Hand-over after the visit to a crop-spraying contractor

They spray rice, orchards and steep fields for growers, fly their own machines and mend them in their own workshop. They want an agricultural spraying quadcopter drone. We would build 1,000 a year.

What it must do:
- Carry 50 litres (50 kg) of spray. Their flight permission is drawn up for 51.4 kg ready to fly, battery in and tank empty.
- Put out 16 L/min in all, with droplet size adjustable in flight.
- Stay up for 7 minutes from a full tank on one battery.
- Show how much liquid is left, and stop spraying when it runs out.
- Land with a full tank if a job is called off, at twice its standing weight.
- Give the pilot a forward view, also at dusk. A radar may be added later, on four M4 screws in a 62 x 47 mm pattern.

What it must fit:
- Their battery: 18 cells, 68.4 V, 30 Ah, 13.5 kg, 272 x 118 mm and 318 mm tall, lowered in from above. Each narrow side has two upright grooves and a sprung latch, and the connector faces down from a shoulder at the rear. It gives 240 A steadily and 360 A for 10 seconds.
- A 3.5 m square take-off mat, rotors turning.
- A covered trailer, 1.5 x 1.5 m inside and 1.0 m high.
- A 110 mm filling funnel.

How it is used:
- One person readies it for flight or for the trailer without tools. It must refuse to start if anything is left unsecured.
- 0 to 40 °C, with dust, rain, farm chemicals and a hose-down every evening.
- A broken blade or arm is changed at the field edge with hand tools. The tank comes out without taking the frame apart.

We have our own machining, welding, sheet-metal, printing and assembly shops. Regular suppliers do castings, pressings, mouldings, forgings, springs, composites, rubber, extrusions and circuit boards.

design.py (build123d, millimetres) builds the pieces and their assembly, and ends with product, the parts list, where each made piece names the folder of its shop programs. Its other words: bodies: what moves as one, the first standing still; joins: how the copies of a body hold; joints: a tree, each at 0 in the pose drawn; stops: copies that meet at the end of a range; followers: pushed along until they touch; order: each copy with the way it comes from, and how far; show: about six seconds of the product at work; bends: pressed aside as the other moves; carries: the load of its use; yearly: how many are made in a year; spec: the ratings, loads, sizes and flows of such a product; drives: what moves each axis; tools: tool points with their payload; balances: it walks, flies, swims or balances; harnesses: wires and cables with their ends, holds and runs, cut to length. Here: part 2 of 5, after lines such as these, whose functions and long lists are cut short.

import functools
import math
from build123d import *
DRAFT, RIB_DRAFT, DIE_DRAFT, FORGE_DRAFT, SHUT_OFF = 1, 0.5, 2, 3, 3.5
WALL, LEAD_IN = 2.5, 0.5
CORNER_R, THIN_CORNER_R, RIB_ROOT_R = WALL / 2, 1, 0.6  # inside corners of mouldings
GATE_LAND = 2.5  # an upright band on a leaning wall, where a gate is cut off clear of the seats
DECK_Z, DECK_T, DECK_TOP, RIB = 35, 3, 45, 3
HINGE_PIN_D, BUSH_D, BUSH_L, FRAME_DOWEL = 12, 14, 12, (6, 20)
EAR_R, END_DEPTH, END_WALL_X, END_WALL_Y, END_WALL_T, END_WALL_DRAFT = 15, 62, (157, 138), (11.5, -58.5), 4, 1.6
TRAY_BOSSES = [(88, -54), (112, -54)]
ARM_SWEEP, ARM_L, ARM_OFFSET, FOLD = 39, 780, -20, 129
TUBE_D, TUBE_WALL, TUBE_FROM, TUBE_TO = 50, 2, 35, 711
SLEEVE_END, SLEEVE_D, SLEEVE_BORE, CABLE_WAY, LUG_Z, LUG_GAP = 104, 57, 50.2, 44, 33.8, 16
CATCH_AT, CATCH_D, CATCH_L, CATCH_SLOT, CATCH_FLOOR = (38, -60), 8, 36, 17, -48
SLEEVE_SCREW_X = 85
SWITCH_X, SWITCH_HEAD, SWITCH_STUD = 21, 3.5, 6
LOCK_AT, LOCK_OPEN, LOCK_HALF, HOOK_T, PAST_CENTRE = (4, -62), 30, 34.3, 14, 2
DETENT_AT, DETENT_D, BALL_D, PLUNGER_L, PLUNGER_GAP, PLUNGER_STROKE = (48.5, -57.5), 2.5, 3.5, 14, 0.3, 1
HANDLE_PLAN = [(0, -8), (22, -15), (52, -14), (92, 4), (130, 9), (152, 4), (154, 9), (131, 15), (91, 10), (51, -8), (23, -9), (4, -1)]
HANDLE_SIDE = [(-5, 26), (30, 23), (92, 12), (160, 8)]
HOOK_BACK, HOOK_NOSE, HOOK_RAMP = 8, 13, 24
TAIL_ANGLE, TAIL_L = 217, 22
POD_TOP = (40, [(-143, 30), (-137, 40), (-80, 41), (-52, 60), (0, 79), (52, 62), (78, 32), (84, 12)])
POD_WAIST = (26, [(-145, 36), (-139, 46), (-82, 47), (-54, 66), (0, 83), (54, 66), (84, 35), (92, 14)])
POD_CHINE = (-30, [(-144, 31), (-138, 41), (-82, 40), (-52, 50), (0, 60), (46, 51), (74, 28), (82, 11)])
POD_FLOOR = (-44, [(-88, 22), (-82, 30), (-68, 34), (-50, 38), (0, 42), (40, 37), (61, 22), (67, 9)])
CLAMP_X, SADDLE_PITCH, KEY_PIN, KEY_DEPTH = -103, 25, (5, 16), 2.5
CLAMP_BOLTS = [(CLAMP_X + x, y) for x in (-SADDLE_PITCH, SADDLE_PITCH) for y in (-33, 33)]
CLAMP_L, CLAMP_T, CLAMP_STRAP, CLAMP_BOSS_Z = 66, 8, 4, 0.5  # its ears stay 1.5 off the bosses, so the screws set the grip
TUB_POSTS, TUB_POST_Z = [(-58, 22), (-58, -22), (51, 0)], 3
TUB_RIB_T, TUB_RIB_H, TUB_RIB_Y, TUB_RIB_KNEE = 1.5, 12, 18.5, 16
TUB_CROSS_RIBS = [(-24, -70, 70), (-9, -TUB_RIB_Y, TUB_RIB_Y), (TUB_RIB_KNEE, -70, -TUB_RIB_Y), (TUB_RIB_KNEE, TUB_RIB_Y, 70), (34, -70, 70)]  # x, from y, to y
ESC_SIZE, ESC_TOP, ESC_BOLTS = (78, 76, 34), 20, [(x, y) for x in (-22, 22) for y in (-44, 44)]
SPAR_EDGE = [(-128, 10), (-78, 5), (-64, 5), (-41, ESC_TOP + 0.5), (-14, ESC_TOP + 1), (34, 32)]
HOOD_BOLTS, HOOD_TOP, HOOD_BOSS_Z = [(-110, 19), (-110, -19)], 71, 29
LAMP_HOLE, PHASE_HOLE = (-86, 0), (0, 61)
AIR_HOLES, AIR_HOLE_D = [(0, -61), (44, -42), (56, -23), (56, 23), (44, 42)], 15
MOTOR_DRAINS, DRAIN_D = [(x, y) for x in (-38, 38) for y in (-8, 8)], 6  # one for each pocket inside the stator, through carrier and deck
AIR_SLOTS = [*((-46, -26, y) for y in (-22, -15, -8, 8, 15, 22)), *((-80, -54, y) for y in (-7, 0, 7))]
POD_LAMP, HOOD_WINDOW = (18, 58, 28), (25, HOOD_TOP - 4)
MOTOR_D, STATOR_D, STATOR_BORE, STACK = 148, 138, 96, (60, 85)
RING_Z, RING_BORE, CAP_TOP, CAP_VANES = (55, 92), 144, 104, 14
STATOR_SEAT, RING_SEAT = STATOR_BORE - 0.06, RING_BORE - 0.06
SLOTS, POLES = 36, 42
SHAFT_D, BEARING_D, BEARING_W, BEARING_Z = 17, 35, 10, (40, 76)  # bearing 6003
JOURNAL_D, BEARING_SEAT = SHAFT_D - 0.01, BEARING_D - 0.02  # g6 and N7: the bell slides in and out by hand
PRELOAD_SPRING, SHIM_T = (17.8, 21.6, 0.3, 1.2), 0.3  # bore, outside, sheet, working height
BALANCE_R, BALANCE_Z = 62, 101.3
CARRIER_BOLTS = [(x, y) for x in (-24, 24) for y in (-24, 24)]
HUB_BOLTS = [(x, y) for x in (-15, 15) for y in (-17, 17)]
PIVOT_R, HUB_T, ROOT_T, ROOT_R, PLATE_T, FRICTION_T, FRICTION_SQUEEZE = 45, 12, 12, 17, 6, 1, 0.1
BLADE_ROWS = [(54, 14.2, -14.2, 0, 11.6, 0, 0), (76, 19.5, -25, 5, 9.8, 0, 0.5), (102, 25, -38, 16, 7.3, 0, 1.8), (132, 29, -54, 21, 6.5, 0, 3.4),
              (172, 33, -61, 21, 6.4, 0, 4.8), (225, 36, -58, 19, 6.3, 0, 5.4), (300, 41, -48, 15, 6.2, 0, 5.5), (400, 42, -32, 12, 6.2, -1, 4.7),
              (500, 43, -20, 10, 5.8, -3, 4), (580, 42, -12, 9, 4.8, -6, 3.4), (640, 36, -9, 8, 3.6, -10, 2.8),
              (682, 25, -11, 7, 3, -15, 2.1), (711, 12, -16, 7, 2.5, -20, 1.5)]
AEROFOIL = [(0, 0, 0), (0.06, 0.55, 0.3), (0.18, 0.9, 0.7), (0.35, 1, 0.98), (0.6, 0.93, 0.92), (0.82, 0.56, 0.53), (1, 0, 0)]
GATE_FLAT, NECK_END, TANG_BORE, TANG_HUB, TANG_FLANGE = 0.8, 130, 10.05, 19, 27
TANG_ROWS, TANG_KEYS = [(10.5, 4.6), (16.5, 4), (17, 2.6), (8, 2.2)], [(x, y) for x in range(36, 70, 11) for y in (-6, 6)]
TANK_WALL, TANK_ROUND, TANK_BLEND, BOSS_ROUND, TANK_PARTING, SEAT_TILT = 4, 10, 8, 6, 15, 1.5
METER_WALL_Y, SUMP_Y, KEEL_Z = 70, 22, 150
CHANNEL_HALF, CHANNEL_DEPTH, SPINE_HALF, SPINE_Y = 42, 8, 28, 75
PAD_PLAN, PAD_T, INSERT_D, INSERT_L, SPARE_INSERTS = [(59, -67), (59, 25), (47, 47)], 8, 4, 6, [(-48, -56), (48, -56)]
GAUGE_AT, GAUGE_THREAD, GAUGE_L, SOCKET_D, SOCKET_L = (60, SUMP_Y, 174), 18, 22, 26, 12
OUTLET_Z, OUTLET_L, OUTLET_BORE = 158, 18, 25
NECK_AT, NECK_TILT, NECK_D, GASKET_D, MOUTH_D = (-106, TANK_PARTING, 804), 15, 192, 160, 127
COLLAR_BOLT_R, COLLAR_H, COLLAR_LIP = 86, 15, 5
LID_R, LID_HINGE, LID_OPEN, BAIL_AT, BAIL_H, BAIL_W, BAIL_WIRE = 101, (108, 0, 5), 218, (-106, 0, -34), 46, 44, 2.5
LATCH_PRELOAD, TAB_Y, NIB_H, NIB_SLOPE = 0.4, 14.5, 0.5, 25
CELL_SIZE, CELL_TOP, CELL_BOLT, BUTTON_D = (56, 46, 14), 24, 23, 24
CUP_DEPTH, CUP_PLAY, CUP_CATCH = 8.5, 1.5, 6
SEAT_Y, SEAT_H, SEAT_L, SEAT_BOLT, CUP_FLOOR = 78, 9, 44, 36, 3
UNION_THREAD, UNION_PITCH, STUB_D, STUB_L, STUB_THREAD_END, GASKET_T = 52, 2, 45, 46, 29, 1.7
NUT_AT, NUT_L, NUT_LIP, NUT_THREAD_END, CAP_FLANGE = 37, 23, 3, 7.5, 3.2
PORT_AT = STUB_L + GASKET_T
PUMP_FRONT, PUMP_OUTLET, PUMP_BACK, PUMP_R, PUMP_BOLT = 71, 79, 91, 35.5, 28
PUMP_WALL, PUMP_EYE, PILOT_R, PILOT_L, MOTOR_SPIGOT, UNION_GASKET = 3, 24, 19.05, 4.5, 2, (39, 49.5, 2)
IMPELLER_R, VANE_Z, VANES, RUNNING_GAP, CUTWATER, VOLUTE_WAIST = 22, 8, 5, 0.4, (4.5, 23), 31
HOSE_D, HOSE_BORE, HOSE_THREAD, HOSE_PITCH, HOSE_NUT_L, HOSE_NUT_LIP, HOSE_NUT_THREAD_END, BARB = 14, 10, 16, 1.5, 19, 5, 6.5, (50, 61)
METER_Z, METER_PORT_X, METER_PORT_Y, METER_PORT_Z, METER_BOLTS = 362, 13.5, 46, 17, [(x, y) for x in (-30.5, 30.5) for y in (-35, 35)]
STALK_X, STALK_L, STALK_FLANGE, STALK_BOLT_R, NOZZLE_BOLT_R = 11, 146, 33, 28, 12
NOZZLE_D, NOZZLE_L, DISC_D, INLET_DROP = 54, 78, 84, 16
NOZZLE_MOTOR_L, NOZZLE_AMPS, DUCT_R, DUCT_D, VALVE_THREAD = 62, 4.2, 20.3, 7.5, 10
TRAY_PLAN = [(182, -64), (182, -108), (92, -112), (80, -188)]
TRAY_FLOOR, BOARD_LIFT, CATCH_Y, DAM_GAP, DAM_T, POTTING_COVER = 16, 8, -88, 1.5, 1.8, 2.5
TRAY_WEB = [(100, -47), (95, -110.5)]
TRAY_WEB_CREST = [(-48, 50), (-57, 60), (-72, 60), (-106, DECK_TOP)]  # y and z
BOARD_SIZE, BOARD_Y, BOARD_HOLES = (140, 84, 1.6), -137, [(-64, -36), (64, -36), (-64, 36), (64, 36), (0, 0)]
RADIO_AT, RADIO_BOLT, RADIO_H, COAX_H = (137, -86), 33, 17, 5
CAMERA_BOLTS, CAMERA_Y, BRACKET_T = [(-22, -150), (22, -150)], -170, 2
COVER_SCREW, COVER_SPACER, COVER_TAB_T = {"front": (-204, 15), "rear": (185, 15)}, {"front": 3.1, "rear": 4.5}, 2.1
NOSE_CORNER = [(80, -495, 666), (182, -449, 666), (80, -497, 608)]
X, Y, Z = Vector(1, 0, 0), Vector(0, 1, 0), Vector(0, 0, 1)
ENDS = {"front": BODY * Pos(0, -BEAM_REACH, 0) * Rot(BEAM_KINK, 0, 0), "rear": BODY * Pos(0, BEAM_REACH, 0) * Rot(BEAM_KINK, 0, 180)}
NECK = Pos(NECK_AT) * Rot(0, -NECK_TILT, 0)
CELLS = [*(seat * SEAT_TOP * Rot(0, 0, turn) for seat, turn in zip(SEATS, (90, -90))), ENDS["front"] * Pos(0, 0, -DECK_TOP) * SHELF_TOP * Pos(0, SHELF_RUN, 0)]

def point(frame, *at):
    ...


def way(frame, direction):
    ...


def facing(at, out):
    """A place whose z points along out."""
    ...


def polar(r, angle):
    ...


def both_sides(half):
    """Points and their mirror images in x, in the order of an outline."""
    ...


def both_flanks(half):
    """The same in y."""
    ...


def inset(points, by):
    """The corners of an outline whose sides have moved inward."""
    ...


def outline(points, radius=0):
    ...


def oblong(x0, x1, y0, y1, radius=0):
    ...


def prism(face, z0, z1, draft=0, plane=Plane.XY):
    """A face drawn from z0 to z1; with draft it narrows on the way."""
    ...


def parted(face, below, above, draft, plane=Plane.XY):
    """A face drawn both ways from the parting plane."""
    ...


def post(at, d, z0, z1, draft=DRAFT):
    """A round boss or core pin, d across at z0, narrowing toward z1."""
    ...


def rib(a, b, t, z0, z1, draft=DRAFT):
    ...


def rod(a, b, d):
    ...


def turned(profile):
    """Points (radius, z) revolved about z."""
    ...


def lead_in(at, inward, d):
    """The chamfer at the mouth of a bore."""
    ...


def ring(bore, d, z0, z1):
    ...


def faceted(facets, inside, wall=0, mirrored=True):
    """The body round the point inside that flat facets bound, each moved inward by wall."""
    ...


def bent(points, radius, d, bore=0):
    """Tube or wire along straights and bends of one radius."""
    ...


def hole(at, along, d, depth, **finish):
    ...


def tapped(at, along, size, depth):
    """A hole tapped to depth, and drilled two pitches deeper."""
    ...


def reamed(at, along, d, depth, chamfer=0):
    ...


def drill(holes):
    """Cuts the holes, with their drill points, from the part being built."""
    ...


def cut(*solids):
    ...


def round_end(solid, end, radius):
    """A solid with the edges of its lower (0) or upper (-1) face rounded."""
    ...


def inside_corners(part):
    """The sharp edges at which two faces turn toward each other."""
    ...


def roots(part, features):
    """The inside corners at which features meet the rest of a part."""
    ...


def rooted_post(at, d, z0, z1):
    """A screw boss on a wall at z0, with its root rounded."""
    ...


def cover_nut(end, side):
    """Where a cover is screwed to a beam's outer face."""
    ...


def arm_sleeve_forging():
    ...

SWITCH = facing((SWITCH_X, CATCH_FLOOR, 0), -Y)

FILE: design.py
SLEEVE_HOLES = [reamed((0, 0, LUG_Z), -Z, BUSH_D, 2 * LUG_Z + 2, LEAD_IN), hole((0, 0, -LUG_Z), Z, BUSH_D, 1, countersink=BUSH_D + 2 * LEAD_IN),
                reamed((*CATCH_AT, CATCH_L / 2), -Z, CATCH_D - 0.03, CATCH_L + 2), tapped(SWITCH.position, Y, 5, SWITCH_STUD + 2),
                tapped((*DETENT_AT, CATCH_L / 2), -Z, 6, 12), *(tapped((SLEEVE_SCREW_X, ARM_OFFSET, s * 31), Z * -s, 5, 8) for s in (1, -1))]


def make_arm_sleeve():
    """The moving hinge half: two bushed lugs between the ears, reamed in line, shoulders that stop on them, a slotted lug for the catch pin and the detent."""
    with BuildPart() as sleeve:
        add(arm_sleeve_forging())
        cut(*(prism(oblong(-30, EAR_R, -70, 30), z0, z1) for z0, z1 in ((LUG_Z, 50), (-LUG_GAP, LUG_GAP), (-50, -LUG_Z))))
        cut(rod((TUBE_FROM, ARM_OFFSET, 0), (120, ARM_OFFSET, 0), SLEEVE_BORE), rod((EAR_R - 1, ARM_OFFSET, 0), (40, ARM_OFFSET, 0), CABLE_WAY))
        cut(prism(oblong(10, 70, -80, CATCH_FLOOR), -CATCH_SLOT / 2, CATCH_SLOT / 2), rod((SLEEVE_END, ARM_OFFSET, 0), (120, ARM_OFFSET, 0), 70))
        cut(lead_in((SLEEVE_END, ARM_OFFSET, 0), -X, SLEEVE_BORE))
        drill(SLEEVE_HOLES)
    return sleeve.part


@functools.cache
def lock_handle_forging():
    with BuildPart() as handle:
        add(parted(outline(HANDLE_PLAN), 28, 28, FORGE_DRAFT))
        add(prism(outline(both_flanks(HANDLE_SIDE)), -30, 30, plane=Plane.XZ), mode=Mode.INTERSECT)
        add(parted(outline([(0, -6), (23, -12), (52, -11), (50, HOOK_NOSE), (36, HOOK_NOSE), (27, HOOK_BACK), (0, HOOK_BACK)], 2), HOOK_T / 2, HOOK_T / 2, FORGE_DRAFT))
        add([post((0, 0), 19, 0, s * (LOCK_HALF + 1.2), FORGE_DRAFT) for s in (1, -1)])
        add(Rot(0, 0, TAIL_ANGLE) * parted(oblong(0, TAIL_L, -5, 5, 2.5), 31, 31, FORGE_DRAFT))
    return handle.part


CATCH_IN_LOCK, DETENT_IN_LOCK = ((x - LOCK_AT[0], y - LOCK_AT[1]) for x, y in (CATCH_AT, DETENT_AT))


def hook_slot():
    """The cam slot: its outer flank draws the catch pin in from 5 degrees short of the stop, and is just past centre where the pin comes to rest."""
    x, y = CATCH_IN_LOCK
    with BuildSketch() as slot:
        add(outline([(-5.5, -4.05), (4.05, -4.05), (4.05, 2), (4.05 + 16 * math.tan(math.radians(HOOK_RAMP)), 18), (-8, 18)]))
        fillet(slot.vertices().group_by(Axis.Y)[0], 3.5)
    return Pos(x, y) * Rot(0, 0, math.degrees(math.atan2(y, x)) + PAST_CENTRE) * slot.face()


MAGNET = facing((SWITCH_X - LOCK_AT[0], HOOK_BACK, 0), -Y)
HANDLE_HOLES = [reamed((0, 0, LOCK_HALF), -Z, 6.1, 2 * LOCK_HALF + 2), hole(MAGNET.position, way(MAGNET, Z), 6.1, 3.2),
                hole((*DETENT_IN_LOCK, HOOK_T / 2), -Z, DETENT_D, 2)]


def make_lock_handle():
    with BuildPart() as handle:
        add(lock_handle_forging())
        cut(*(post((0, 0), 20, s * LOCK_HALF, s * 40, 0) for s in (1, -1)), prism(hook_slot(), -HOOK_T, HOOK_T))
        drill(HANDLE_HOLES)
    return handle.part


# ---------------------------------------------------------------- pod and motor

def pod_body(levels, wall=0, shifts=(0, 0, 0)):
    """The pod between levels; with wall, the room inside, whose levels move up by shifts."""
    with BuildPart() as body:
        loft([Pos(0, 0, z + dz) * outline(inset(both_flanks(half), wall), 12 - wall) for (z, half), dz in zip(levels, shifts)], ruled=True)
    return body.solid()


@functools.cache
def motor_mount_casting():
    """The pod's deck. Three saddles under it lie on the arm tube, and two tapering spars run from them under the motor."""
    top, spar_y = POD_TOP[0], CLAMP_BOLTS[1][1]
    under, (heel, _), (toe, _) = top - 3, SPAR_EDGE[0], SPAR_EDGE[-1]
    spar_side = prism(outline([*SPAR_EDGE, (toe, top), (heel, top)]), -50, 50, plane=Plane.XZ)
    with BuildPart() as mount:
        add(pod_body([POD_WAIST, POD_TOP]))
        cut(pod_body([POD_WAIST, POD_TOP], 3, (0, -3)))
        add([rib((x, -spar_y), (x, spar_y), 6.5, under + 1, 11, 1.5) for x in (CLAMP_X - SADDLE_PITCH, CLAMP_X)])
        add([*(post(at, 12, under + 1, CLAMP_BOSS_Z, 1.5) for at in CLAMP_BOLTS), post((CLAMP_X, 0), 11, under + 1, 22, 3)])
        for s in (1, -1):
            add(rib((CLAMP_X + SADDLE_PITCH, 4 * s), (CLAMP_X + SADDLE_PITCH, spar_y * s), 6.5, under + 1, 11, 1.5))
            add(rib((heel, spar_y * s), (toe, spar_y * s), 5.5, under + 1, 0, 1.5) & spar_side)
            add([rib((x, y), (x, spar_y * s), 3, under + 1, 24, 3) for x, y in TUB_POSTS if y * s > 0])
        add([post(at, 10.4, under + 1, TUB_POST_Z, 1.5) for at in TUB_POSTS])
        add([*(post(at, 10.4, under + 1, ESC_TOP, 2.3) for at in ESC_BOLTS), *(post(at, 10, under + 1, HOOD_BOSS_Z, 3) for at in HOOD_BOLTS)])
        cut(rod((-150, 0, 0), (TUBE_TO - ARM_L, 0, 0), TUBE_D), post((0, 0), 30, top, under, 5), post(LAMP_HOLE, 9, top, under, 5), post(PHASE_HOLE, 18, top, under, 5))
        cut(*(post(at, 6.5, top, 19, 2.5) for at in CLAMP_BOLTS), *(post(at, AIR_HOLE_D, top, under, 5) for at in AIR_HOLES))
        cut(*(post(at, 3.9, CLAMP_BOSS_Z, 15, 1.5) for at in CLAMP_BOLTS))
        cut(*(post(at, DRAIN_D, top, under, 5) for at in MOTOR_DRAINS))
    return mount.part


MOUNT_HOLES = [*(tapped((x, y, CLAMP_BOSS_Z), Z, 5, 20) for x, y in CLAMP_BOLTS), *(tapped((x, y, TUB_POST_Z), Z, 4, 11) for x, y in TUB_POSTS),
               *(tapped((x, y, ESC_TOP), Z, 4, 11) for x, y in ESC_BOLTS), *(tapped((x, y, HOOD_BOSS_Z), Z, 4, 12.5) for x, y in HOOD_BOLTS),
               *(hole((x, y, POD_TOP[0]), -Z, 5.2, 4) for x, y in CARRIER_BOLTS), reamed((CLAMP_X, 0, POD_TOP[0]), -Z, KEY_PIN[0] - 0.03, 18, LEAD_IN)]


def make_motor_mount():
    with BuildPart() as mount:
        add(motor_mount_casting())
        drill(MOUNT_HOLES)
    return mount.part


def clamp_profile():
    with BuildSketch() as profile:
        Circle(TUBE_D / 2 + CLAMP_STRAP)
        add(oblong(-39, 39, -CLAMP_T - 1, 0))
        add(oblong(-40, 40, -1, 40), mode=Mode.SUBTRACT)
        Circle(TUBE_D / 2, mode=Mode.SUBTRACT)
    return profile.face()


CLAMP_HOLES = [hole((x - CLAMP_X, y, -1), -Z, 5.5, CLAMP_T + 1) for x, y in CLAMP_BOLTS]


def make_tube_clamp():
    with BuildPart() as clamp:
        extrude(Plane.YZ * clamp_profile(), CLAMP_L / 2, both=True)
        drill(CLAMP_HOLES)
    return clamp.part


STALK_BOLTS = [polar(STALK_BOLT_R, a) for a in (60, 180, 300)]


def tub_notch():
    """Its sides lean enough for the mould's halves to shut off along them."""
    r = TUBE_D / 2 + 0.5
    (x, y), (run, rise) = polar(r, -SHUT_OFF), polar(32, 90 - SHUT_OFF)
    with BuildSketch() as notch:
        with BuildLine():
            ThreePointArc((-x, y), (0, -r), (x, y))
            Polyline(both_sides([(x, y), (x + run, y + rise)]))
        make_face()
    return prism(notch.face(), -150, -135, plane=Plane.YZ)


def tub_ribs():
    """Two long ribs tie the three posts together; cross ribs on both sides of each stalk bolt carry the nozzle to them and to the walls."""
    (heel, _), _, toe = TUB_POSTS
    plan, z0 = both_flanks([(heel, TUB_RIB_Y), (TUB_RIB_KNEE, TUB_RIB_Y), toe]), POD_FLOOR[0] + 2
    with BuildPart() as ribs:
        add(prism(outline(inset(plan, -TUB_RIB_T / 2)), z0, z0 + TUB_RIB_H, RIB_DRAFT))
        cut(prism(outline(inset(plan, TUB_RIB_T / 2)), z0, z0 + TUB_RIB_H, -RIB_DRAFT))
        split(bisect_by=Plane.YZ.offset(heel + TUB_RIB_T))
        add([rib((x, y0), (x, y1), TUB_RIB_T, z0, z0 + TUB_RIB_H, RIB_DRAFT) for x, y0, y1 in TUB_CROSS_RIBS])
        add(pod_body([POD_FLOOR, POD_CHINE, POD_WAIST]), mode=Mode.INTERSECT)
    return ribs.solid()


def make_pod_tub():
    """The bell cap draws air in through its floor, past the speed controller and the coils."""
    floor = POD_FLOOR[0]
    with BuildPart() as tub:
        add(pod_body([POD_FLOOR, POD_CHINE, POD_WAIST]))
        cut(pod_body([POD_FLOOR, POD_CHINE, POD_WAIST], 2, (2, 1.3, 0)))
        ribs_and_posts = [tub_ribs(), *(post(at, 16, floor + 2, TUB_POST_Z) for at in TUB_POSTS)]
        add(ribs_and_posts)
        fillet(roots(tub.part, ribs_and_posts), RIB_ROOT_R)
        cut(*(round_end(post(at, 12, floor, TUB_POST_Z - 3), -1, THIN_CORNER_R) for at in TUB_POSTS), *(post(at, 4.5, -5, 5, 0) for at in TUB_POSTS))
        cut(*(post((STALK_X + x, y), 4.5, floor, floor + 2, 0) for x, y in STALK_BOLTS), post((STALK_X, 0), 32, floor, floor + 2), tub_notch())
        cut(*(prism(oblong(x0, x1, y - 1.8, y + 1.8, 1.5), floor, floor + 2, 3) for x0, x1, y in AIR_SLOTS))
    return tub.part


HOOD_PLAN = both_flanks([(-143, 33), (-104, 33), (-77, 20)])


def hood_body(wall=0):
    with BuildPart() as body:
        add(prism(outline(inset(HOOD_PLAN, wall), 5 - wall), POD_TOP[0], HOOD_TOP - wall, 2))
        split(bisect_by=Plane((-102, 0, HOOD_TOP), z_dir=(0.45, 0, 1)).offset(-wall), keep=Keep.BOTTOM)
    return body.solid()


def hood_window():
    """Its sides lean enough for the mould's halves to shut off along them."""
    (half, top), sill = HOOD_WINDOW, POD_TOP[0] - 1
    return prism(outline(both_sides([(half + (top - sill) * math.tan(math.radians(SHUT_OFF)), sill), HOOD_WINDOW])), -145, -139, plane=Plane.YZ)


def make_lamp_hood():
    with BuildPart() as hood:
        add(hood_body())
        cut(hood_body(2 + THIN_CORNER_R).offset_3d([], THIN_CORNER_R))
        add([rooted_post(at, 13.5, HOOD_TOP - 2, POD_TOP[0]) for at in HOOD_BOLTS])
        cut(*(round_end(post(at, 9.5, HOOD_TOP, POD_TOP[0] + 3), 0, 0.4) for at in HOOD_BOLTS))
        cut(*(post(at, 4.5, POD_TOP[0], POD_TOP[0] + 4, 0) for at in HOOD_BOLTS), hood_window())
    return hood.part


@functools.cache
def stator_carrier_casting():
    """The motor's base: a bearing tower, a ring for the stator and a rim, tied by ribs."""
    z0, z1, r = POD_TOP[0], BEARING_Z[1] + BEARING_W, STATOR_BORE / 2
    with BuildPart() as carrier:
        add(turned([(17.1, z0), (MOTOR_D / 2 + 0.5, z0), (MOTOR_D / 2, RING_Z[0] - 1.5), (72.3, RING_Z[0] - 1.5), (71.6, z0 + 2), (r + 2.5, z0 + 2),
                    (r + 2, STACK[0] + 0.5),
                    (r + 0.9, STACK[0] + 0.5), (r + 0.4, STACK[1] - 3), (r - 1.7, STACK[1] - 3), (r - 2.7, z0 + 2), (22, z0 + 2), (20.7, z1 + 3), (14.2, z1 + 3),
                    (14.5, z1 - 0.5), (16.2, z1 - 0.5)]))
        add([rib(polar(20, a), polar(r - 1, a), 3.2, z0 + 1, 68, 1.5) for a in range(0, 360, 90)])
        add([post(at, 11, z0 + 1, z0 + 10, 3) for at in CARRIER_BOLTS])
        cut(post(PHASE_HOLE, 18, z0 + 2, z0, 5), *(post(at, AIR_HOLE_D, z0 + 2, z0, 5) for at in AIR_HOLES))
        cut(*(post(at, DRAIN_D, z0 + 2, z0, 5) for at in MOTOR_DRAINS))
    return carrier.part


CARRIER_HOLES = [tapped((x, y, POD_TOP[0]), Z, 5, 12) for x, y in CARRIER_BOLTS]


def make_stator_carrier():
    with BuildPart() as carrier:
        add(stator_carrier_casting())
        cut(post((0, 0), BEARING_SEAT, BEARING_Z[0], BEARING_Z[1] + BEARING_W, 0), post((0, 0), 30, 80, 95, 0), ring(STATOR_SEAT, 110, STACK[0], 90))
        cut(lead_in((0, 0, BEARING_Z[0]), Z, BEARING_SEAT))
        drill(CARRIER_HOLES)
    return carrier.part


def make_stator():
    """Laminated stack with its coils."""
    with BuildPart() as stator:
        with BuildSketch(Plane.XY.offset(STACK[0])):
            Circle(STATOR_D / 2)
            Circle(STATOR_BORE / 2, mode=Mode.SUBTRACT)
            with PolarLocations(STATOR_D / 2, SLOTS, 180 / SLOTS):
                Rectangle(6, 2, mode=Mode.SUBTRACT)
        extrude(amount=STACK[1] - STACK[0])
        with BuildSketch(Plane.XY.offset(STACK[0] - 5)):
            with PolarLocations(59, SLOTS):
                Rectangle(13, 8.4)
        extrude(amount=STACK[1] - STACK[0] + 10)
    return stator.part


def make_magnet_ring():
    with BuildPart() as rotor:
        add(ring(RING_BORE, MOTOR_D, *RING_Z))
        with BuildSketch(Plane.XY.offset(STACK[0])):
            with PolarLocations(STATOR_D / 2 + 2.1, POLES):
                Rectangle(3, 8.5)
        extrude(amount=STACK[1] - STACK[0])
    return rotor.part


CAP_NOSE = BEARING_Z[1] + BEARING_W + PRELOAD_SPRING[3] + SHIM_T
VANE_FOOT = STACK[1] + 1.5  # clear of the stator even with the wave spring pressed flat
BALANCE_SCREWS = [polar(BALANCE_R, a) for a in range(0, 360, 90)]


@functools.cache
def bell_cap_casting():
    """The rotor's lid. It stands on the magnet ring by vanes, between which the cooling air leaves."""
    r = MOTOR_D / 2
    with BuildPart() as cap:
        add(turned([(8, CAP_TOP), (34, CAP_TOP), (40, CAP_TOP - 2), (r - 3, CAP_TOP - 4), (r - 0.2, CAP_TOP - 6), (r, 95.5), (r - 7, 95.5), (r - 8, CAP_TOP - 6.5),
                    (38, CAP_TOP - 5),
                    (13.5, CAP_TOP - 5), (13, 91), (11.2, 90), (11, CAP_NOSE - 0.5), (7.4, CAP_NOSE - 0.5)]))
        add([Rot(0, 0, 360 * k / CAP_VANES) * prism(oblong(r - 6, r - 0.6, -6, 6, 1), 95.5, VANE_FOOT, DIE_DRAFT) for k in range(CAP_VANES)])
        add([rib(polar(12, a), polar(r - 6, a), 2.6, CAP_TOP - 4.8, 93, 3) for a in range(0, 360, 90)])
        add([post(at, 11, CAP_TOP - 4, 92, 3) for at in HUB_BOLTS])
        add([post(at, 8, CAP_TOP - 5, z, 3) for at in BALANCE_SCREWS for z in (BALANCE_Z, 94)])
        cut(*(post(at, 3.8, CAP_TOP, CAP_TOP - 9, 3.3) for at in HUB_BOLTS))
    return cap.part


CAP_HOLES = [*(tapped((x, y, CAP_TOP), -Z, 5, 14) for x, y in HUB_BOLTS), *(tapped((x, y, BALANCE_Z), -Z, 3, 8.5) for x, y in BALANCE_SCREWS)]


def make_bell_cap():
    with BuildPart() as cap:
        add(bell_cap_casting())
        cut(post((0, 0), SHAFT_D, 80, 110, 0), post((0, 0), 26, 80, CAP_NOSE, 0), ring(RING_SEAT, 160, 80, RING_Z[1]))
        drill(CAP_HOLES)
    return cap.part


CLIP_GROOVE = (16.2, BEARING_Z[0] - 1.1, BEARING_Z[0])  # DIN 471 17 x 1
SHAFT_PROFILE = [(SHAFT_D / 2 - 0.6, 36), (JOURNAL_D / 2, 36.6), (JOURNAL_D / 2, CAP_NOSE), (SHAFT_D / 2 + 0.02, CAP_NOSE + 1), (SHAFT_D / 2 + 0.02, CAP_TOP),
                 (11, CAP_TOP), (11, CAP_TOP + 4)]


def make_rotor_shaft():
    """Its head takes the lift and centres the propeller hub."""
    with BuildPart() as shaft:
        add(turned([(0, SHAFT_PROFILE[0][1]), *SHAFT_PROFILE, (0, SHAFT_PROFILE[-1][1])]))
        cut(ring(CLIP_GROOVE[0], 20, *CLIP_GROOVE[1:]))
    return shaft.part


SPACER = (31, BEARING_D - 0.2, BEARING_Z[1] - BEARING_Z[0] - BEARING_W)


def make_bearing_spacer():
    with BuildPart() as spacer:
        add(ring(SPACER[0], SPACER[1], 0, SPACER[2]))
    return spacer.part


# ---------------------------------------------------------------- propeller

HUB_H, HUB_BORE = HUB_T + ROOT_T + 2 * FRICTION_T, 22.05


def hub_plan():
    return outline(both_sides([(20, -24), (PIVOT_R + 15, -14), (PIVOT_R + 15, 14), (20, 24)]), 13)


def pillar_plan():
    """The blades' necks stop on its corners."""
    return oblong(-21, 21, -23, 23, 6)


def make_propeller_hub():
    with BuildPart() as hub:
        extrude(hub_plan(), HUB_T, Z)
        extrude(pillar_plan(), HUB_H, Z)
        cut(post((0, 0), HUB_BORE, 0, HUB_H, 0), *(post(at, 5.2, 0, HUB_H, 0) for at in HUB_BOLTS), *(post((x, 0), 8, 0, HUB_T, 0) for x in (-PIVOT_R, PIVOT_R)))
        cut(lead_in((0, 0, 0), Z, HUB_BORE))
    return hub.part


def hub_plate_plan(pivot_d=10.05):
    with BuildSketch() as plan:
        add(hub_plan())
        Circle(10, mode=Mode.SUBTRACT)
        with Locations(HUB_BOLTS):
            Circle(2.75, mode=Mode.SUBTRACT)
        with GridLocations(2 * PIVOT_R, 0, 2, 1):
            Circle(pivot_d / 2, mode=Mode.SUBTRACT)
        with GridLocations(48, 0, 2, 1):
            RectangleRounded(14, 16, 4, mode=Mode.SUBTRACT)
    return plan.face()


def make_hub_plate():
    with BuildPart() as plate:
        extrude(hub_plate_plan(), PLATE_T, Z)
    return plate.part


def blade_chord(row, hand):
    """Leading and trailing edge of a row, from the blade's pivot. The section turns about the blade's spar line."""
    r, lead, trail, pitch, _, rise, _ = row
    return [Vector(r - PIVOT_R, hand * y, rise + y * math.tan(math.radians(pitch))) for y in (lead, trail)]


def blade_mean_line(row, hand):
    lead, trail = blade_chord(row, hand)
    return [lead + (trail - lead) * along + Z * (row[6] * bow) for along, _, bow in AEROFOIL]


def blade_section(row, hand):
    """An undercambered aerofoil with a land at each edge, where the mould parts. Along the neck it grows blunter toward the root."""
    t, land, blunt = row[4], 0.5, min(row[0] / NECK_END, 1)
    upper, lower = ([p + Z * (s * (land + share ** blunt * (t / 2 - land))) for p, (_, share, _) in zip(blade_mean_line(row, hand), AEROFOIL)] for s in (1, -1))
    skins = [Edge.make_spline(side, parameters=[0, 0.1, 0.22, 0.38, 0.62, 0.83, 1]) for side in (upper, lower)]
    return Wire([skins[0], Edge.make_line(upper[-1], lower[-1]), skins[1], Edge.make_line(lower[0], upper[0])])


def tang_section(row, half, t, hand):
    """Lies on the blade's mean line, with a ridge at each edge, where the dies part."""
    r, _, _, pitch, _, _, camber = row
    section = Plane.YZ * outline(both_sides([(half - 0.8, -t / 2), (half, 0), (half - 0.8, t / 2)]))
    return (Pos(r - PIVOT_R, 0, 0.9 * camber) * Rot(hand * pitch, 0, 0) * section).outer_wire()


def blade_tang_forging(hand, stock=0):
    hub, flange, t = TANG_HUB / 2, TANG_FLANGE / 2, TANG_ROWS[0][1] / 2
    sections = [tang_section(row, *size, hand) for row, size in zip(BLADE_ROWS, TANG_ROWS)]
    with BuildSketch() as spool:
        add(outline(both_flanks([(0, ROOT_T / 2 + stock), (hub, ROOT_T / 2 + stock), (hub + 0.3, t + 0.1), (flange - 0.4, t + 0.1), (flange, 0)])))
        fillet(spool.vertices().group_by(Axis.X)[2], 2)
    with BuildPart() as tang:
        add(Solid.make_loft([Pos(PIVOT_R - BLADE_ROWS[0][0], 0, 0) * sections[0], *sections], ruled=True))
        revolve(Plane.XZ * spool.face(), Axis.Z)
    return tang.part


# The pivot bore, a hole for the pin that clocks the tang in the mould, and the key holes
TANG_HOLES = [reamed((0, 0, ROOT_T / 2), -Z, TANG_BORE, ROOT_T + 2), hole((7.3, 0, -ROOT_T / 2), Z, 2, 2), *(hole((x, y, 8), -Z, 5, 14) for x, y in TANG_KEYS)]


def make_blade_tang(hand):
    """Bushes the eye and takes the neck's pull. It also leaves no nylon thicker than the mould can pack"""
    with BuildPart() as tang:
        add(blade_tang_forging(hand))
        drill(TANG_HOLES)
    return tang.part


def blade_body(hand):
    with BuildPart() as blade:
        add(Solid.make_loft([blade_section(row, hand) for row in BLADE_ROWS]))
        add(turned(both_flanks([(TANG_BORE / 2, ROOT_T / 2), (ROOT_R - 0.3, ROOT_T / 2), (ROOT_R, 0)])))
        cut(prism(oblong(-20, GATE_FLAT - ROOT_R, -8, 8), -ROOT_T, ROOT_T))
        drill(TANG_HOLES[1:2])
    return blade.part


def make_blade(hand):
    """hand 1 turns counter-clockwise seen from above. Neck and root are moulded round the tang."""
    with BuildPart() as blade:
        add(blade_body(hand))
        cut(make_blade_tang(hand))
    return blade.part


# ---------------------------------------------------------------- tank

def seat_facet(cell):
    """The face of the tank that lies over a weighing module."""
    return [tuple(point(cell, x, y, CELL_TOP + CUP_FLOOR)) for x, y in ((0, 0), (10, 0), (0, 10))]


def across(*side_view):
    """Facets that run straight across the tank, through points (y, z)."""
    return [[(0, *a), (100, *a), (0, *b)] for a, b in zip(side_view, side_view[1:])]


def flanks(half):
    """Side walls that draw in from the mould's parting."""
    return [[(half, TANK_PARTING, 0), (half, TANK_PARTING, 100), (half - 4, TANK_PARTING + run, 0)] for run in (-200, 200)]


TANK_CROWN = [(-225, 752), (TANK_PARTING, 786), (120, 768)]
TANK_TOP = [*across((-150, 636), (-60, 616)), *across((-253, 600), (-253, 735), *TANK_CROWN, (144, 740), (144, 600)), seat_facet(CELLS[1]),
            [(204, 15, 640), (196, 15, 735), (200, -170, 640)], [(204, 15, 640), (196, 15, 735), (200, 144, 640)],
            [(72, 15, 786), (196, 15, 735), (72, -225, 752)], [(72, 15, 786), (196, 15, 735), (72, 120, 768)],
            [(72, -253, 600), (72, -253, 700), (200, -166, 600)]]

TANK_WAIST = [*across((30, 680), (30, 449), (144, 490), (144, 680), (30, 680)), *flanks(127)]
TANK_BELLY = [*across((-194, 680), (-194, 262), (-159, 226), (TANK_PARTING, 220), (METER_WALL_Y, 224), (METER_WALL_Y, 680), (-194, 680)), *flanks(143)]
TANK_KEEL = [*across((-180, 300), (-180, 236), (TANK_PARTING - 10, KEEL_Z), (SUMP_Y, KEEL_Z), (SUMP_Y, 300), (-180, 300)), *flanks(126),
             [(94, 5, KEEL_Z), (126, 5, 180), (90, -180, 236)]]
TANK_CHIN = [*across((-150, 700), (-253, 700), (-253, 600)), *across((-150, 700), (-150, 600)), seat_facet(CELLS[2]), [(45, -253, 600), (45, -253, 700), (75, -200, 600)]]
TANK_SPINE = [*across((45, 228), (67, 228), (SPINE_Y, 244), (SPINE_Y, 282), (45, 342), (45, 228)), [(SPINE_HALF, SPINE_Y, 0), (SPINE_HALF, SPINE_Y, 100), (88, 45, 0)]]
TANK_BLOCKS = [(TANK_WAIST, (0, 80, 600)), (TANK_BELLY, (0, 0, 400)), (TANK_KEEL, (0, -20, 250)), (TANK_CHIN, (0, -200, 650)), (TANK_SPINE, (0, 60, 260))]


def tank_channel():
    """The trough along the tank's top, deeper and wider by the radius of the tank's edges."""
    half, drop = CHANNEL_HALF + TANK_ROUND / 3, CHANNEL_DEPTH + TANK_ROUND
    front, crest, back = (Vector(0, *p) for p in TANK_CROWN)
    section = Pos(crest - Z * drop) * (Plane.XZ * outline(both_sides([(half, 0), (half + 24, 18)])))
    return Solid.extrude(section, (front - crest) * 1.5) + Solid.extrude(section, (back - crest) * 1.5)


@functools.cache
def tank_envelope():
    """The tank, larger all round by the radius of its blends."""
    top = (faceted(TANK_TOP, (0, 0, 700), TANK_ROUND) - tank_channel()).solid()
    with BuildPart() as body:
        for block in (top, *(faceted(facets, inside, TANK_ROUND) for facets, inside in TANK_BLOCKS)):
            add(block.offset_3d([], TANK_ROUND + TANK_BLEND))
        neck = NECK * post((0, 0), NECK_D - 2 * BOSS_ROUND, -WALL - BOSS_ROUND, -85, -4)
        sump = facing((0, SUMP_Y, OUTLET_Z), Y) * turned([(0, 1 - BOSS_ROUND), (26.9, 1 - BOSS_ROUND), (27, TANK_PARTING - SUMP_Y), (13, -21), (0, -21)])
        for boss in (neck, sump):
            add(boss.offset_3d([], BOSS_ROUND + TANK_BLEND))
    return body.solid()


def tank_body(wall=0):
    """The tank's outside; with wall, the room inside."""
    return tank_envelope().offset_3d([], -TANK_BLEND - wall)


COLLAR_BOLTS = [polar(COLLAR_BOLT_R, a) for a in range(0, 360, 60)]
NECK_NUTS = [NECK * Pos(x, y, -WALL) for x, y in COLLAR_BOLTS]
TANK_HOLES = [*(hole(nut.position, way(nut, -Z), 5, TANK_WALL + 2, countersink=6.5) for nut in NECK_NUTS),
              hole((0, SUMP_Y + 1, OUTLET_Z), -Y, OUTLET_BORE, TANK_WALL + 2)]


def make_tank():
    """Hangs between the beams by its shoulders and chin. Below the neck, only the outlet goes through its wall."""
    with BuildPart() as tank:
        add(tank_body())
        cut(tank_body(TANK_WALL) + NECK * post((0, 0), MOUTH_D, -10, 1, 0))
        drill(TANK_HOLES)
    return tank.part


def make_tank_outlet():
    """A threaded fitting, spin-welded to the sump."""
    with BuildPart() as outlet:
        add(ring(OUTLET_BORE, UNION_THREAD, 1, OUTLET_L))
    return outlet.part


def make_meter_pad():
    """Hot-plate welded to the unbroken rear wall; its bosses take the inserts. A piece of its own"""
    plan, foot = both_sides(PAD_PLAN), PAD_PLAN[0][1] - 0.2
    with BuildPart() as pad:
        add(prism(outline(plan, 12), -PAD_T, 0, 30))
        add(prism(oblong(-6, 6, foot, foot + 3, 1), -PAD_T, GATE_LAND - PAD_T, DRAFT))
        cut(prism(outline(inset(plan, 4), 8), -PAD_T, -3, 30))
        add([post(at, 9, -1, -PAD_T) for at in METER_BOLTS + SPARE_INSERTS])
        cut(*(post(at, INSERT_D + 0.1, 0, 0.8 - PAD_T, 0.7) for at in METER_BOLTS + SPARE_INSERTS))
    return pad.part


def make_gauge_socket():
    """Spin-welded to the sump, level with the top of the outlet; the gauge senses through the wall."""
    with BuildPart() as socket:
        add(ring(GAUGE_THREAD, SOCKET_D, 0, SOCKET_L))
    return socket.part


def make_tank_cup():
    """The three are spin-welded to the tank in one jig. The cone finds a weighing module's button, and the play lets the tank grow with heat."""
    r = BUTTON_D / 2
    with BuildPart() as cup:
        add(turned([(0, 0), (r + CUP_PLAY, 0), (r + CUP_PLAY + 0.5, -3), (r + CUP_CATCH, -CUP_DEPTH), (r + CUP_CATCH + 2, -CUP_DEPTH),
                    (r + CUP_CATCH + 1.95, GATE_LAND - CUP_DEPTH), (r + 5.2, -3), (r + 5, CUP_FLOOR), (0, CUP_FLOOR)]))
    return cup.part


def filler_collar_moulding():
    """A ring that is screwed onto the neck, with a lip over the gasket, lugs for the lid's hinge, and webbed lugs for its latch."""
    r, low = GASKET_D / 2, -COLLAR_H
    with BuildPart() as collar:
        add(turned([(r, 0), (r - COLLAR_LIP, 0), (r - COLLAR_LIP + 0.1, 1.8), (r + 2.4, 1.8), (r + 2.5, 0), (LID_R - 1.5, 0), (LID_R - 1, low), (LID_R - 3.5, low), (LID_R - 4, -WALL),
                    (r + 0.1, -WALL)]))
        fillet(inside_corners(collar.part).sort_by(SortBy.RADIUS)[-1], CORNER_R)
        fillet(inside_corners(collar.part), RIB_ROOT_R)
        for s in (1, -1):
            add([rib((95.5, 22 * s), (LID_HINGE[0] + 4.5, 22 * s), 4.4, low, -0.5), rib((101.5, 22 * s), (LID_HINGE[0] + 4.5, 22 * s), 4.4, low, 10)])
            add([rib((-96.5, 18.2 * s), (-112, 18.2 * s), 4.4, low, -1), rib((-100, 18.2 * s), (-112, 18.2 * s), 4.4, low, -39)])
        add([rib((-99.8, -18.2), (-99.8, 18.2), 3.2, low, -1), rib((-100.4, -18.2), (-100.4, 18.2), 2, low, -38)])
        fillet(inside_corners(collar.part).filter_by(lambda edge: edge.bounding_box().size.Z > COLLAR_H / 2), RIB_ROOT_R)
        cut(*(post(at, 3.6, 0, -WALL, 0) for at in COLLAR_BOLTS))
    return collar.part


COLLAR_HOLES = [hole(Vector(LID_HINGE) + Y * 25, -Y, 3.9, 51), *(hole(Vector(BAIL_AT) + Y * 21 * s, Y * -s, 2.7, 6) for s in (1, -1))]


def make_filler_collar():
    with BuildPart() as collar:
        add(filler_collar_moulding())
        drill(COLLAR_HOLES)
    return collar.part


LID_TAB = BAIL_AT[2] + BAIL_H - BAIL_WIRE / 2 + LATCH_PRELOAD


def filler_lid_moulding():
    """A low dome with four sunken panels, a rim that presses on the gasket, ribbed hinge lugs and latch tabs, and air holes over the vent valve."""
    panel = [(12, 9), (66, 9), (55, 40), (40, 55), (12, 66)]
    foot = BAIL_AT[0] - BAIL_WIRE / 2
    nib = [(foot, LID_TAB), (foot - NIB_H / math.tan(math.radians(NIB_SLOPE)), LID_TAB + NIB_H), (foot - 3, LID_TAB + NIB_H)]
    tab_side = prism(outline([(-90, 0), (-90, LID_TAB), *nib, (-120, 4), (-120, 0)]), -20, 20, plane=Plane.XZ)
    ceiling = turned([(70, 0), (LID_R, 0), (LID_R, 7.5), (LID_R - 12.5, 9.7), (70, 16)])
    with BuildPart() as lid:
        add(turned([(0, 22), (60, 21), (LID_R - 12, 11), (LID_R - 2, 9), (LID_R, 0.5), (LID_R - 2.5, 0.5), (LID_R - 4, 6.8), (LID_R - 13, 8.5), (74, 13.3),
                    (73.7, 0), (71.5, 0), (71, 14.4), (59.5, 18.5), (0, 19.5)]))
        for turn in range(45, 405, 90):
            place = Rot(0, 0, turn)
            add(place * prism(outline(inset(panel, -WALL), 7.5), 17.5, 10.5, 15) & post((0, 0), 145, 0, 30, 0))
            add(place * prism(outline(inset(panel, -WALL - 0.8), 8.3), 19.7, 17.5, 15) & post((0, 0), 126, 0, 30, 0))
            cut(place * prism(outline(inset(panel, -1.5), 6.5), 23, 13, 15))
        for s in (1, -1):
            add(rib((97.5, 17.4 * s), (LID_HINGE[0] + 5, 17.4 * s), 4.4, 0.5, 10))
            add(rib((-98, TAB_Y * s), (-119, TAB_Y * s), 4, 0.5, LID_TAB + 1) & tab_side)
            add([rib((71 * end, y * s), (97.5 * end, y * s), 2.4, 14, 2.5) & ceiling for end, y in ((-1, TAB_Y), (1, 17.4))])
        cut(*(post(at, 3, 15, 25, 0) for at in [(0, 0), *(polar(5, a) for a in range(45, 360, 90))]))
    return lid.part


LID_HOLES = [hole(Vector(LID_HINGE) + Y * 20, -Y, 4.2, 41)]


def make_filler_lid():
    with BuildPart() as lid:
        add(filler_lid_moulding())
        drill(LID_HOLES)
    return lid.part


BAIL_POINTS = [(0, y, z) for y, z in both_sides([(11, 0), (BAIL_W / 2 + 2, 0), (BAIL_W / 2, BAIL_H)])]
BAIL_BEND = 4


def make_lid_latch():
    return bent(BAIL_POINTS, BAIL_BEND, BAIL_WIRE)


# ---------------------------------------------------------------- pumps and nozzles

def manifold_bore(out, length=0):
    """The core pin of one branch. The branch toward +y is wider at its mouth, for the strainer."""
    end = STUB_L + length
    mouth = [(19.3, 26), (22, 30), (22.2, STUB_L), (22.2, end + 1)] if out == Y else [(19.5 if out == -Y else 19.2, STUB_L), (19.5, end + 1)]
    return facing((0, 0, 0), out) * turned([(0, 0), (19 if out.Y else 18.3, 0), *mouth, (0, end + 1)])


def make_manifold():
    with BuildPart() as cross:
        add(rod(Y * -STUB_L, Y * 30, STUB_D))
        add([facing((0, 0, 0), out) * turned([(0, 0), (21.5, 0), (21.5, 26), (STUB_D / 2, 28), (STUB_D / 2, STUB_L), (0, STUB_L)]) for out in (X, -X)])
        add(facing((0, 0, 0), Y) * turned([(0, 24), (STUB_D / 2, 24), (UNION_THREAD / 2, STUB_THREAD_END), (UNION_THREAD / 2, STUB_L), (0, STUB_L)]))
        cut(*(facing(out * (NUT_AT + 4.25), out) * Solid.make_torus(STUB_D / 2, 1.3) for out in (X, -X, -Y)))
        for out in (X, -X, Y, -Y):
            cut(manifold_bore(out))
    return cross.part


def ribbed_nut(thread, bore, lip_bore, lip, length, ribs):
    """A nut as moulded, before its thread is cut."""
    r = thread / 2 + 3
    with BuildPart() as nut:
        add(turned([(lip_bore / 2, 0), (r - 0.6, 0), (r, length), (bore / 2 - 0.1, length), (bore / 2 - 0.4, lip), (lip_bore / 2 + 0.08, lip)]))
        add([rib(polar(r - 1.5, 360 * k / ribs), polar(r + NUT_RIB, 360 * k / ribs), 2.8, length, 1) for k in range(ribs)])
    return nut.part


NUT_RIB = 2
HOSE_NUT_HOLES = [hole((0, 0, HOSE_NUT_L), -Z, HOSE_THREAD - HOSE_PITCH, HOSE_NUT_L - HOSE_NUT_LIP, tap=HOSE_THREAD, tap_depth=HOSE_NUT_L - HOSE_NUT_THREAD_END,
                       pitch=HOSE_PITCH)]


def union_nut_moulding():
    return ribbed_nut(UNION_THREAD, UNION_THREAD - UNION_PITCH, STUB_D + 0.3, NUT_LIP, NUT_L, 24)


def hose_nut_moulding():
    return ribbed_nut(HOSE_THREAD, HOSE_THREAD - HOSE_PITCH, HOSE_D - 0.6, HOSE_NUT_LIP, HOSE_NUT_L, 12)


def make_union_nut():
    with BuildPart() as nut:
        add(union_nut_moulding())
        cut(post((0, 0), UNION_THREAD - UNION_PITCH, NUT_LIP, NUT_L, 0), post((0, 0), UNION_THREAD, NUT_THREAD_END, NUT_L, 0))
    return nut.part


def make_hose_nut():
    """Its lip squeezes the hose onto the barb."""
    with BuildPart() as nut:
        add(hose_nut_moulding())
        drill(HOSE_NUT_HOLES)
    return nut.part


def make_strainer_cap():
    with BuildPart() as cap:
        add(turned([(0, 4), (17, 4), (17.3, 0), (24.8, 0), (24.7, CAP_FLANGE), (20.5, CAP_FLANGE), (20, 4 + WALL), (0, 4 + WALL)]))
    return cap.part


PUMP_BOLTS = [(x, y) for x in (-PUMP_BOLT, PUMP_BOLT) for y in (-PUMP_BOLT, PUMP_BOLT)]
PUMP_SPOUT = facing((0, 0, PUMP_OUTLET), Y)


def pump_outlet_bore(length=0):
    return PUMP_SPOUT * post((0, 0), 7.4, PUMP_R - 5, BARB[1] + 1 + length, -0.5)


def volute():
    """Widens clockwise from the cutwater, and leads on to the spout."""
    waist, along = polar(VOLUTE_WAIST, -45), polar(1, 45)
    with BuildSketch() as plan:
        with BuildLine():
            first = TangentArc(waist, CUTWATER, tangent=along)
            second = TangentArc(waist, (CUTWATER[0], PUMP_R - 4), tangent=-Vector(along))
            Line(first @ 1, second @ 1)
        make_face()
    return plan.face()


def pump_casing_moulding():
    """Its flat mouth backs the whole gasket, and a pilot ring centres it in the manifold."""
    r, port, eye, floor = PUMP_R, UNION_THREAD / 2, PUMP_EYE / 2, PUMP_FRONT + PUMP_WALL
    seat, ledge = PORT_AT + PUMP_WALL, PUMP_BACK - MOTOR_SPIGOT - 0.2
    with BuildSketch() as relief:
        Circle(r - 2.2)
        Circle(port + 1, mode=Mode.SUBTRACT)
        with Locations(polar(4.7, -45)):
            Circle(28.3, mode=Mode.SUBTRACT)
        add(oblong(8, 40, 2, 40), mode=Mode.INTERSECT)
        fillet(relief.vertices(), 0.9)
    with BuildPart() as casing:
        add(turned([(eye + 1, PORT_AT), (PILOT_R - 2, PORT_AT), (PILOT_R - 1.9, PORT_AT - PILOT_L), (PILOT_R - 0.08, PORT_AT - PILOT_L), (PILOT_R, PORT_AT),
                    (port + 0.1, PORT_AT), (port + 0.4, PUMP_FRONT), (r - 0.2, PUMP_FRONT), (r, PUMP_OUTLET), (r - 0.3, PUMP_BACK), (r - 3.3, PUMP_BACK), (r - 3.35, ledge),
                    (port - 3.3, ledge), (port - 3.9, seat), (eye + WALL + 0.8, seat), (eye + WALL, floor), (eye, floor)]))
        cut(prism(volute(), ledge, floor, DRAFT), prism(relief.face(), PUMP_FRONT, ledge - PUMP_WALL, DRAFT))
        add([post(at, 10, PUMP_OUTLET, z) for at in PUMP_BOLTS for z in (PUMP_BACK, PUMP_OUTLET - 3)])
        add(PUMP_SPOUT * turned([(0, r - 3), (HOSE_THREAD / 2 - 1, r - 3), (HOSE_THREAD / 2, r + 0.5), (HOSE_THREAD / 2, BARB[0] - 0.3), (HOSE_BORE / 2, BARB[0]),
                                 (HOSE_BORE / 2, BARB[1] - 6), (HOSE_BORE / 2 + 0.4, BARB[1] - 5), (HOSE_BORE / 2, BARB[1]), (0, BARB[1])]))
        cut(pump_outlet_bore(), *(post(at, 2.8, PUMP_BACK, PUMP_OUTLET + 1, 0.6) for at in PUMP_BOLTS))
    return casing.part


def make_pump_casing():
    with BuildPart() as casing:
        add(pump_casing_moulding())
        cut(ring(UNION_THREAD, UNION_THREAD + 1.5, PORT_AT, PUMP_FRONT))
    return casing.part


def flatted(d):
    """The section of a small motor's shaft, with its flat."""
    with BuildSketch() as section:
        Circle(d / 2)
        add(oblong(d / 2 - 0.6, d, -d, d), mode=Mode.SUBTRACT)
    return section.face()


SHAFT_SEAT = (4, 15)


def make_impeller():
    """A shroud and narrow vanes that curve back and run close over the motor's face; z runs from there toward the inlet."""
    (z0, z1), eye, back, neck = SHAFT_SEAT, PUMP_EYE / 2, MOTOR_SPIGOT + RUNNING_GAP, PUMP_BACK - PUMP_FRONT - PUMP_WALL - RUNNING_GAP
    with BuildSketch() as vanes:
        with PolarLocations(0, VANES):
            SlotArc(Edge.make_three_point_arc((5, 0), polar(13, -14), polar(IMPELLER_R - 1.3, -34)), 2.2)
    with BuildPart() as impeller:
        add(turned([(eye, VANE_Z), (IMPELLER_R, VANE_Z), (IMPELLER_R, VANE_Z + 2), (eye + WALL + 0.1, VANE_Z + 3), (eye + WALL, neck), (eye + 0.15, neck)]))
        add([prism(vane, VANE_Z, back, DRAFT) for vane in vanes.faces()])
        add([post((0, 0), 11.5, VANE_Z, z) for z in (back, z1)])
        cut(prism(flatted(5.05), 0, 20), post((0, 0), 8.6, back, z0))
    return impeller.part


NOZZLE_BOLTS = [polar(NOZZLE_BOLT_R, a) for a in (0, 120, 240)]


def make_nozzle_stalk():
    with BuildPart() as stalk:
        add(turned([(20.5, 0), (STALK_FLANGE, 0), (STALK_FLANGE - 0.04, -3.5), (23, -3.5), (20, -STALK_L), (5, -STALK_L), (5.1, 3 - STALK_L), (17.5, 3 - STALK_L)]))
        fillet(inside_corners(stalk.part), THIN_CORNER_R)
        cut(*(post(at, 4.5, 0, -4, 0) for at in STALK_BOLTS), *(post(at, 3.4, -STALK_L, 3 - STALK_L, 0) for at in NOZZLE_BOLTS))
    return stalk.part


NOZZLE_PROFILE = [(20, 0), (NOZZLE_D / 2, -7), (NOZZLE_D / 2, -36), (NOZZLE_D / 2 - 1.5, -40), (NOZZLE_D / 2 - 1.5, -NOZZLE_L)]
NOZZLE_BORE, NOZZLE_ROOF = 30.1, 8
MOTOR_EARS = [(0, DUCT_R), (0, -DUCT_R)]
NOZZLE_HOLES = [hole((0, 0, 0), -Z, 10, NOZZLE_ROOF + 1), hole((-DUCT_R, 0, -NOZZLE_L), Z, DUCT_D, NOZZLE_L - INLET_DROP),
                hole((-NOZZLE_D / 2, 0, -INLET_DROP), X, VALVE_THREAD - 1, 6.8, tap=VALVE_THREAD, tap_depth=4.5, pitch=1),
                *(tapped((x, y, 0), -Z, 3, NOZZLE_ROOF + 1) for x, y in NOZZLE_BOLTS), *(tapped((x, y, -NOZZLE_L), Z, 3, 8) for x, y in MOTOR_EARS)]


def make_nozzle_housing():
    """The spray liquid runs down a duct in its wall, cools the motor, and falls on the disc."""
    with BuildPart() as housing:
        add(turned([(0, 0), *NOZZLE_PROFILE, (NOZZLE_BORE / 2, -NOZZLE_L), (NOZZLE_BORE / 2, -NOZZLE_ROOF), (0, -NOZZLE_ROOF)]))
        drill(NOZZLE_HOLES)
    return housing.part


def make_spray_disc():
    """z runs down from the motor's face; the vanes look up."""
    z0, z1 = SHAFT_SEAT
    with BuildPart() as disc:
        add(turned([(0, z0), (5.4, z0), (5.5, 9), (DISC_D / 2 - 0.1, 9), (DISC_D / 2, 11.5), (5.5, 11.5), (5.4, z1), (0, z1)]))
        add([rib(polar(25, a), polar(DISC_D / 2 - 1, a), 1.5, 10, 4) for a in range(0, 360, 15)])
        cut(prism(flatted(5.05), 0, 20))
    return disc.part


# ---------------------------------------------------------------- trays and covers

RADIO_BOLTS = [(RADIO_AT[0] + x, RADIO_AT[1]) for x in (-RADIO_BOLT, RADIO_BOLT)]
BOARD_BOLTS = [(x, y + BOARD_Y) for x, y in BOARD_HOLES]
BOARD_Z, RADIO_Z, TRAY_RIM = TRAY_FLOOR + WALL + BOARD_LIFT, TRAY_FLOOR + WALL + 7, DECK_TOP + 3.5
CATCH_TIP = 187.6
POTTING_TOP = BOARD_Z + BOARD_SIZE[2] + POTTING_COVER


def dam_plan(by=0):
    w, d = (size / 2 + DAM_GAP + by for size in BOARD_SIZE[:2])
    return oblong(-w, w, BOARD_Y - d, BOARD_Y + d, 2 + by)


def dam_room(top):
    return round_end(prism(dam_plan(), TRAY_FLOOR + WALL, top, -DRAFT), 0, RIB_ROOT_R)


def tray_ear(side):
    """Lies on the frame's bosses; its root is rounded into the tray's wall."""
    wall = TRAY_PLAN[0][1]
    with BuildPart() as ear:
        add(prism(oblong(78 * side, 122 * side, wall - WALL, -47, 2), DECK_TOP, TRAY_RIM, DRAFT))
        add(prism(oblong(79 * side, 121 * side, wall - 1, wall), DECK_TOP, DECK_TOP - WALL, 1.5))
        fillet(inside_corners(ear.part), RIB_ROOT_R)
    return ear.solid()


def tray_web(side):
    """Carries the tray's side wall on, over the back wall and along the ear between its two screws."""
    (x0, y0), (x1, y1) = TRAY_WEB
    floor, wall, (tip, _) = TRAY_FLOOR + WALL, TRAY_PLAN[0][1] - WALL / 2, TRAY_WEB_CREST[0]
    side_view = [*TRAY_WEB_CREST, (y1 - 1, DECK_TOP), (y1 - 1, floor), (wall, floor), (wall, DECK_TOP + 1), (tip, DECK_TOP + 1)]
    with BuildPart() as web:
        add(rib((x0 * side, y0), (x1 * side, y1), WALL, floor, max(z for _, z in TRAY_WEB_CREST), RIB_DRAFT))
        add(prism(outline(side_view), -200, 200, plane=Plane.YZ), mode=Mode.INTERSECT)
    return web.solid()


def make_tray():
    """Carries a board in the nose or the tail, inside a dam for its potting; a barb on each side holds the cover."""
    plan, floor, webs = both_sides(TRAY_PLAN), TRAY_FLOOR + WALL, [tray_web(s) for s in (1, -1)]
    with BuildPart() as tray:
        add(round_end(prism(outline(plan, 7), DECK_TOP, TRAY_FLOOR, 1.5), 0, CORNER_R + WALL))
        cut(round_end(prism(outline(inset(plan, WALL), 4.5), DECK_TOP, floor, 1.5), 0, CORNER_R))
        add(prism(dam_plan(DAM_T), floor, POTTING_TOP + 1, DRAFT))
        add([web.split(Plane.XY.offset(DECK_TOP), Keep.BOTTOM) for web in webs])
        fillet(inside_corners(tray.part), RIB_ROOT_R)
        cut(dam_room(POTTING_TOP + 1))
        for s in (1, -1):
            add(tray_ear(s))
            add(prism(outline([(179.5 * s, DECK_TOP), (CATCH_TIP * s, DECK_TOP), ((CATCH_TIP - 0.1) * s, DECK_TOP + 1), (184 * s, DECK_TOP + 3),
                               (179.6 * s, DECK_TOP + 3)]), -CATCH_Y - 7, -CATCH_Y + 7, plane=Plane.XZ))
        add(webs)
        fillet(roots(tray.part, webs).group_by(Axis.Z)[-1], RIB_ROOT_R)
        for spots, top in ((BOARD_BOLTS, BOARD_Z), (both_sides(RADIO_BOLTS), RADIO_Z)):
            add([rooted_post(at, 7, floor, top) for at in spots])
            cut(*(post(at, 2.3, top, floor - 0.7, 0) for at in spots))
        cut(prism(oblong(-50, 50, -88, -70, 6), floor, TRAY_FLOOR, 3), *(post(at, 4.5, floor, TRAY_FLOOR, 0) for at in CAMERA_BOLTS))
        cut(*(post(at, 4.5, DECK_TOP, TRAY_RIM, 0) for at in both_sides(TRAY_BOSSES)))
    return tray.part


def socket_size(name, nets):
    """An XT30, Micro-Fit or JST GH socket, seen from above."""
    if name == "feed":
        return 12, 7
    return (1.5 * len(nets) + 5.5, 12) if any("68V" in net for net in nets) else (1.25 * len(nets) + 5, 7)


def make_potting(sockets):
    """Poured over board and pins while the sockets are capped; their plugs go in with silicone grease."""
    floor, top = TRAY_FLOOR + WALL, BOARD_Z + BOARD_SIZE[2]
    with BuildPart() as potting:
        add(dam_room(POTTING_TOP))
        cut(Pos(0, BOARD_Y, BOARD_Z) * make_board(), *(rooted_post(at, 7, floor, POTTING_TOP) for at in BOARD_BOLTS))
        cut(*(post(at, BUTTON_HEAD[4], floor, floor + 2.2, 0) for at in CAMERA_BOLTS))
        for name, (x, y, nets) in sockets.items():
            w, d = socket_size(name, nets)
            cut(Pos(x, BOARD_Y + y) * prism(oblong(-w / 2, w / 2, -d / 2, d / 2), top + 1, POTTING_TOP))
    return potting.part


def catch_window(end, side, reach=192):
    return ENDS[end] * prism(oblong(CATCH_Y - 7.3, CATCH_Y + 7.3, DECK_TOP - 0.05, DECK_TOP + 3.5), side * 183, side * reach, plane=Plane.YZ)


def cover_tab(end, side):
    """Hangs from a cover's side, beside the beam."""
    x, y, z = point(cover_nut(end, side), 0, 0, COVER_SPACER[end])
    return prism(oblong(x - 0.1 * side, x + (COVER_TAB_T + 0.1) * side, y - 9, y + 9), z + 16, z - 7, 0.5)


def cover_holes(end):
    return [hole(point(cover_nut(end, side), 0, 0, COVER_SPACER[end] + WALL), X * -side, 5, 4) for side in (1, -1)]


def under_hem(hem):
    return prism(outline([*hem, (hem[-1][0], 0), (hem[0][0], 0)]), -250, 250, plane=Plane.YZ)


def corner_plane(side):
    """The slanted facet beside the nose's front, z outward."""
    a, b, c = (Vector(side * x, y, z) for x, y, z in NOSE_CORNER)
    return Plane(a, x_dir=(b - a) * side, z_dir=(c - a).cross(b - a) * side)
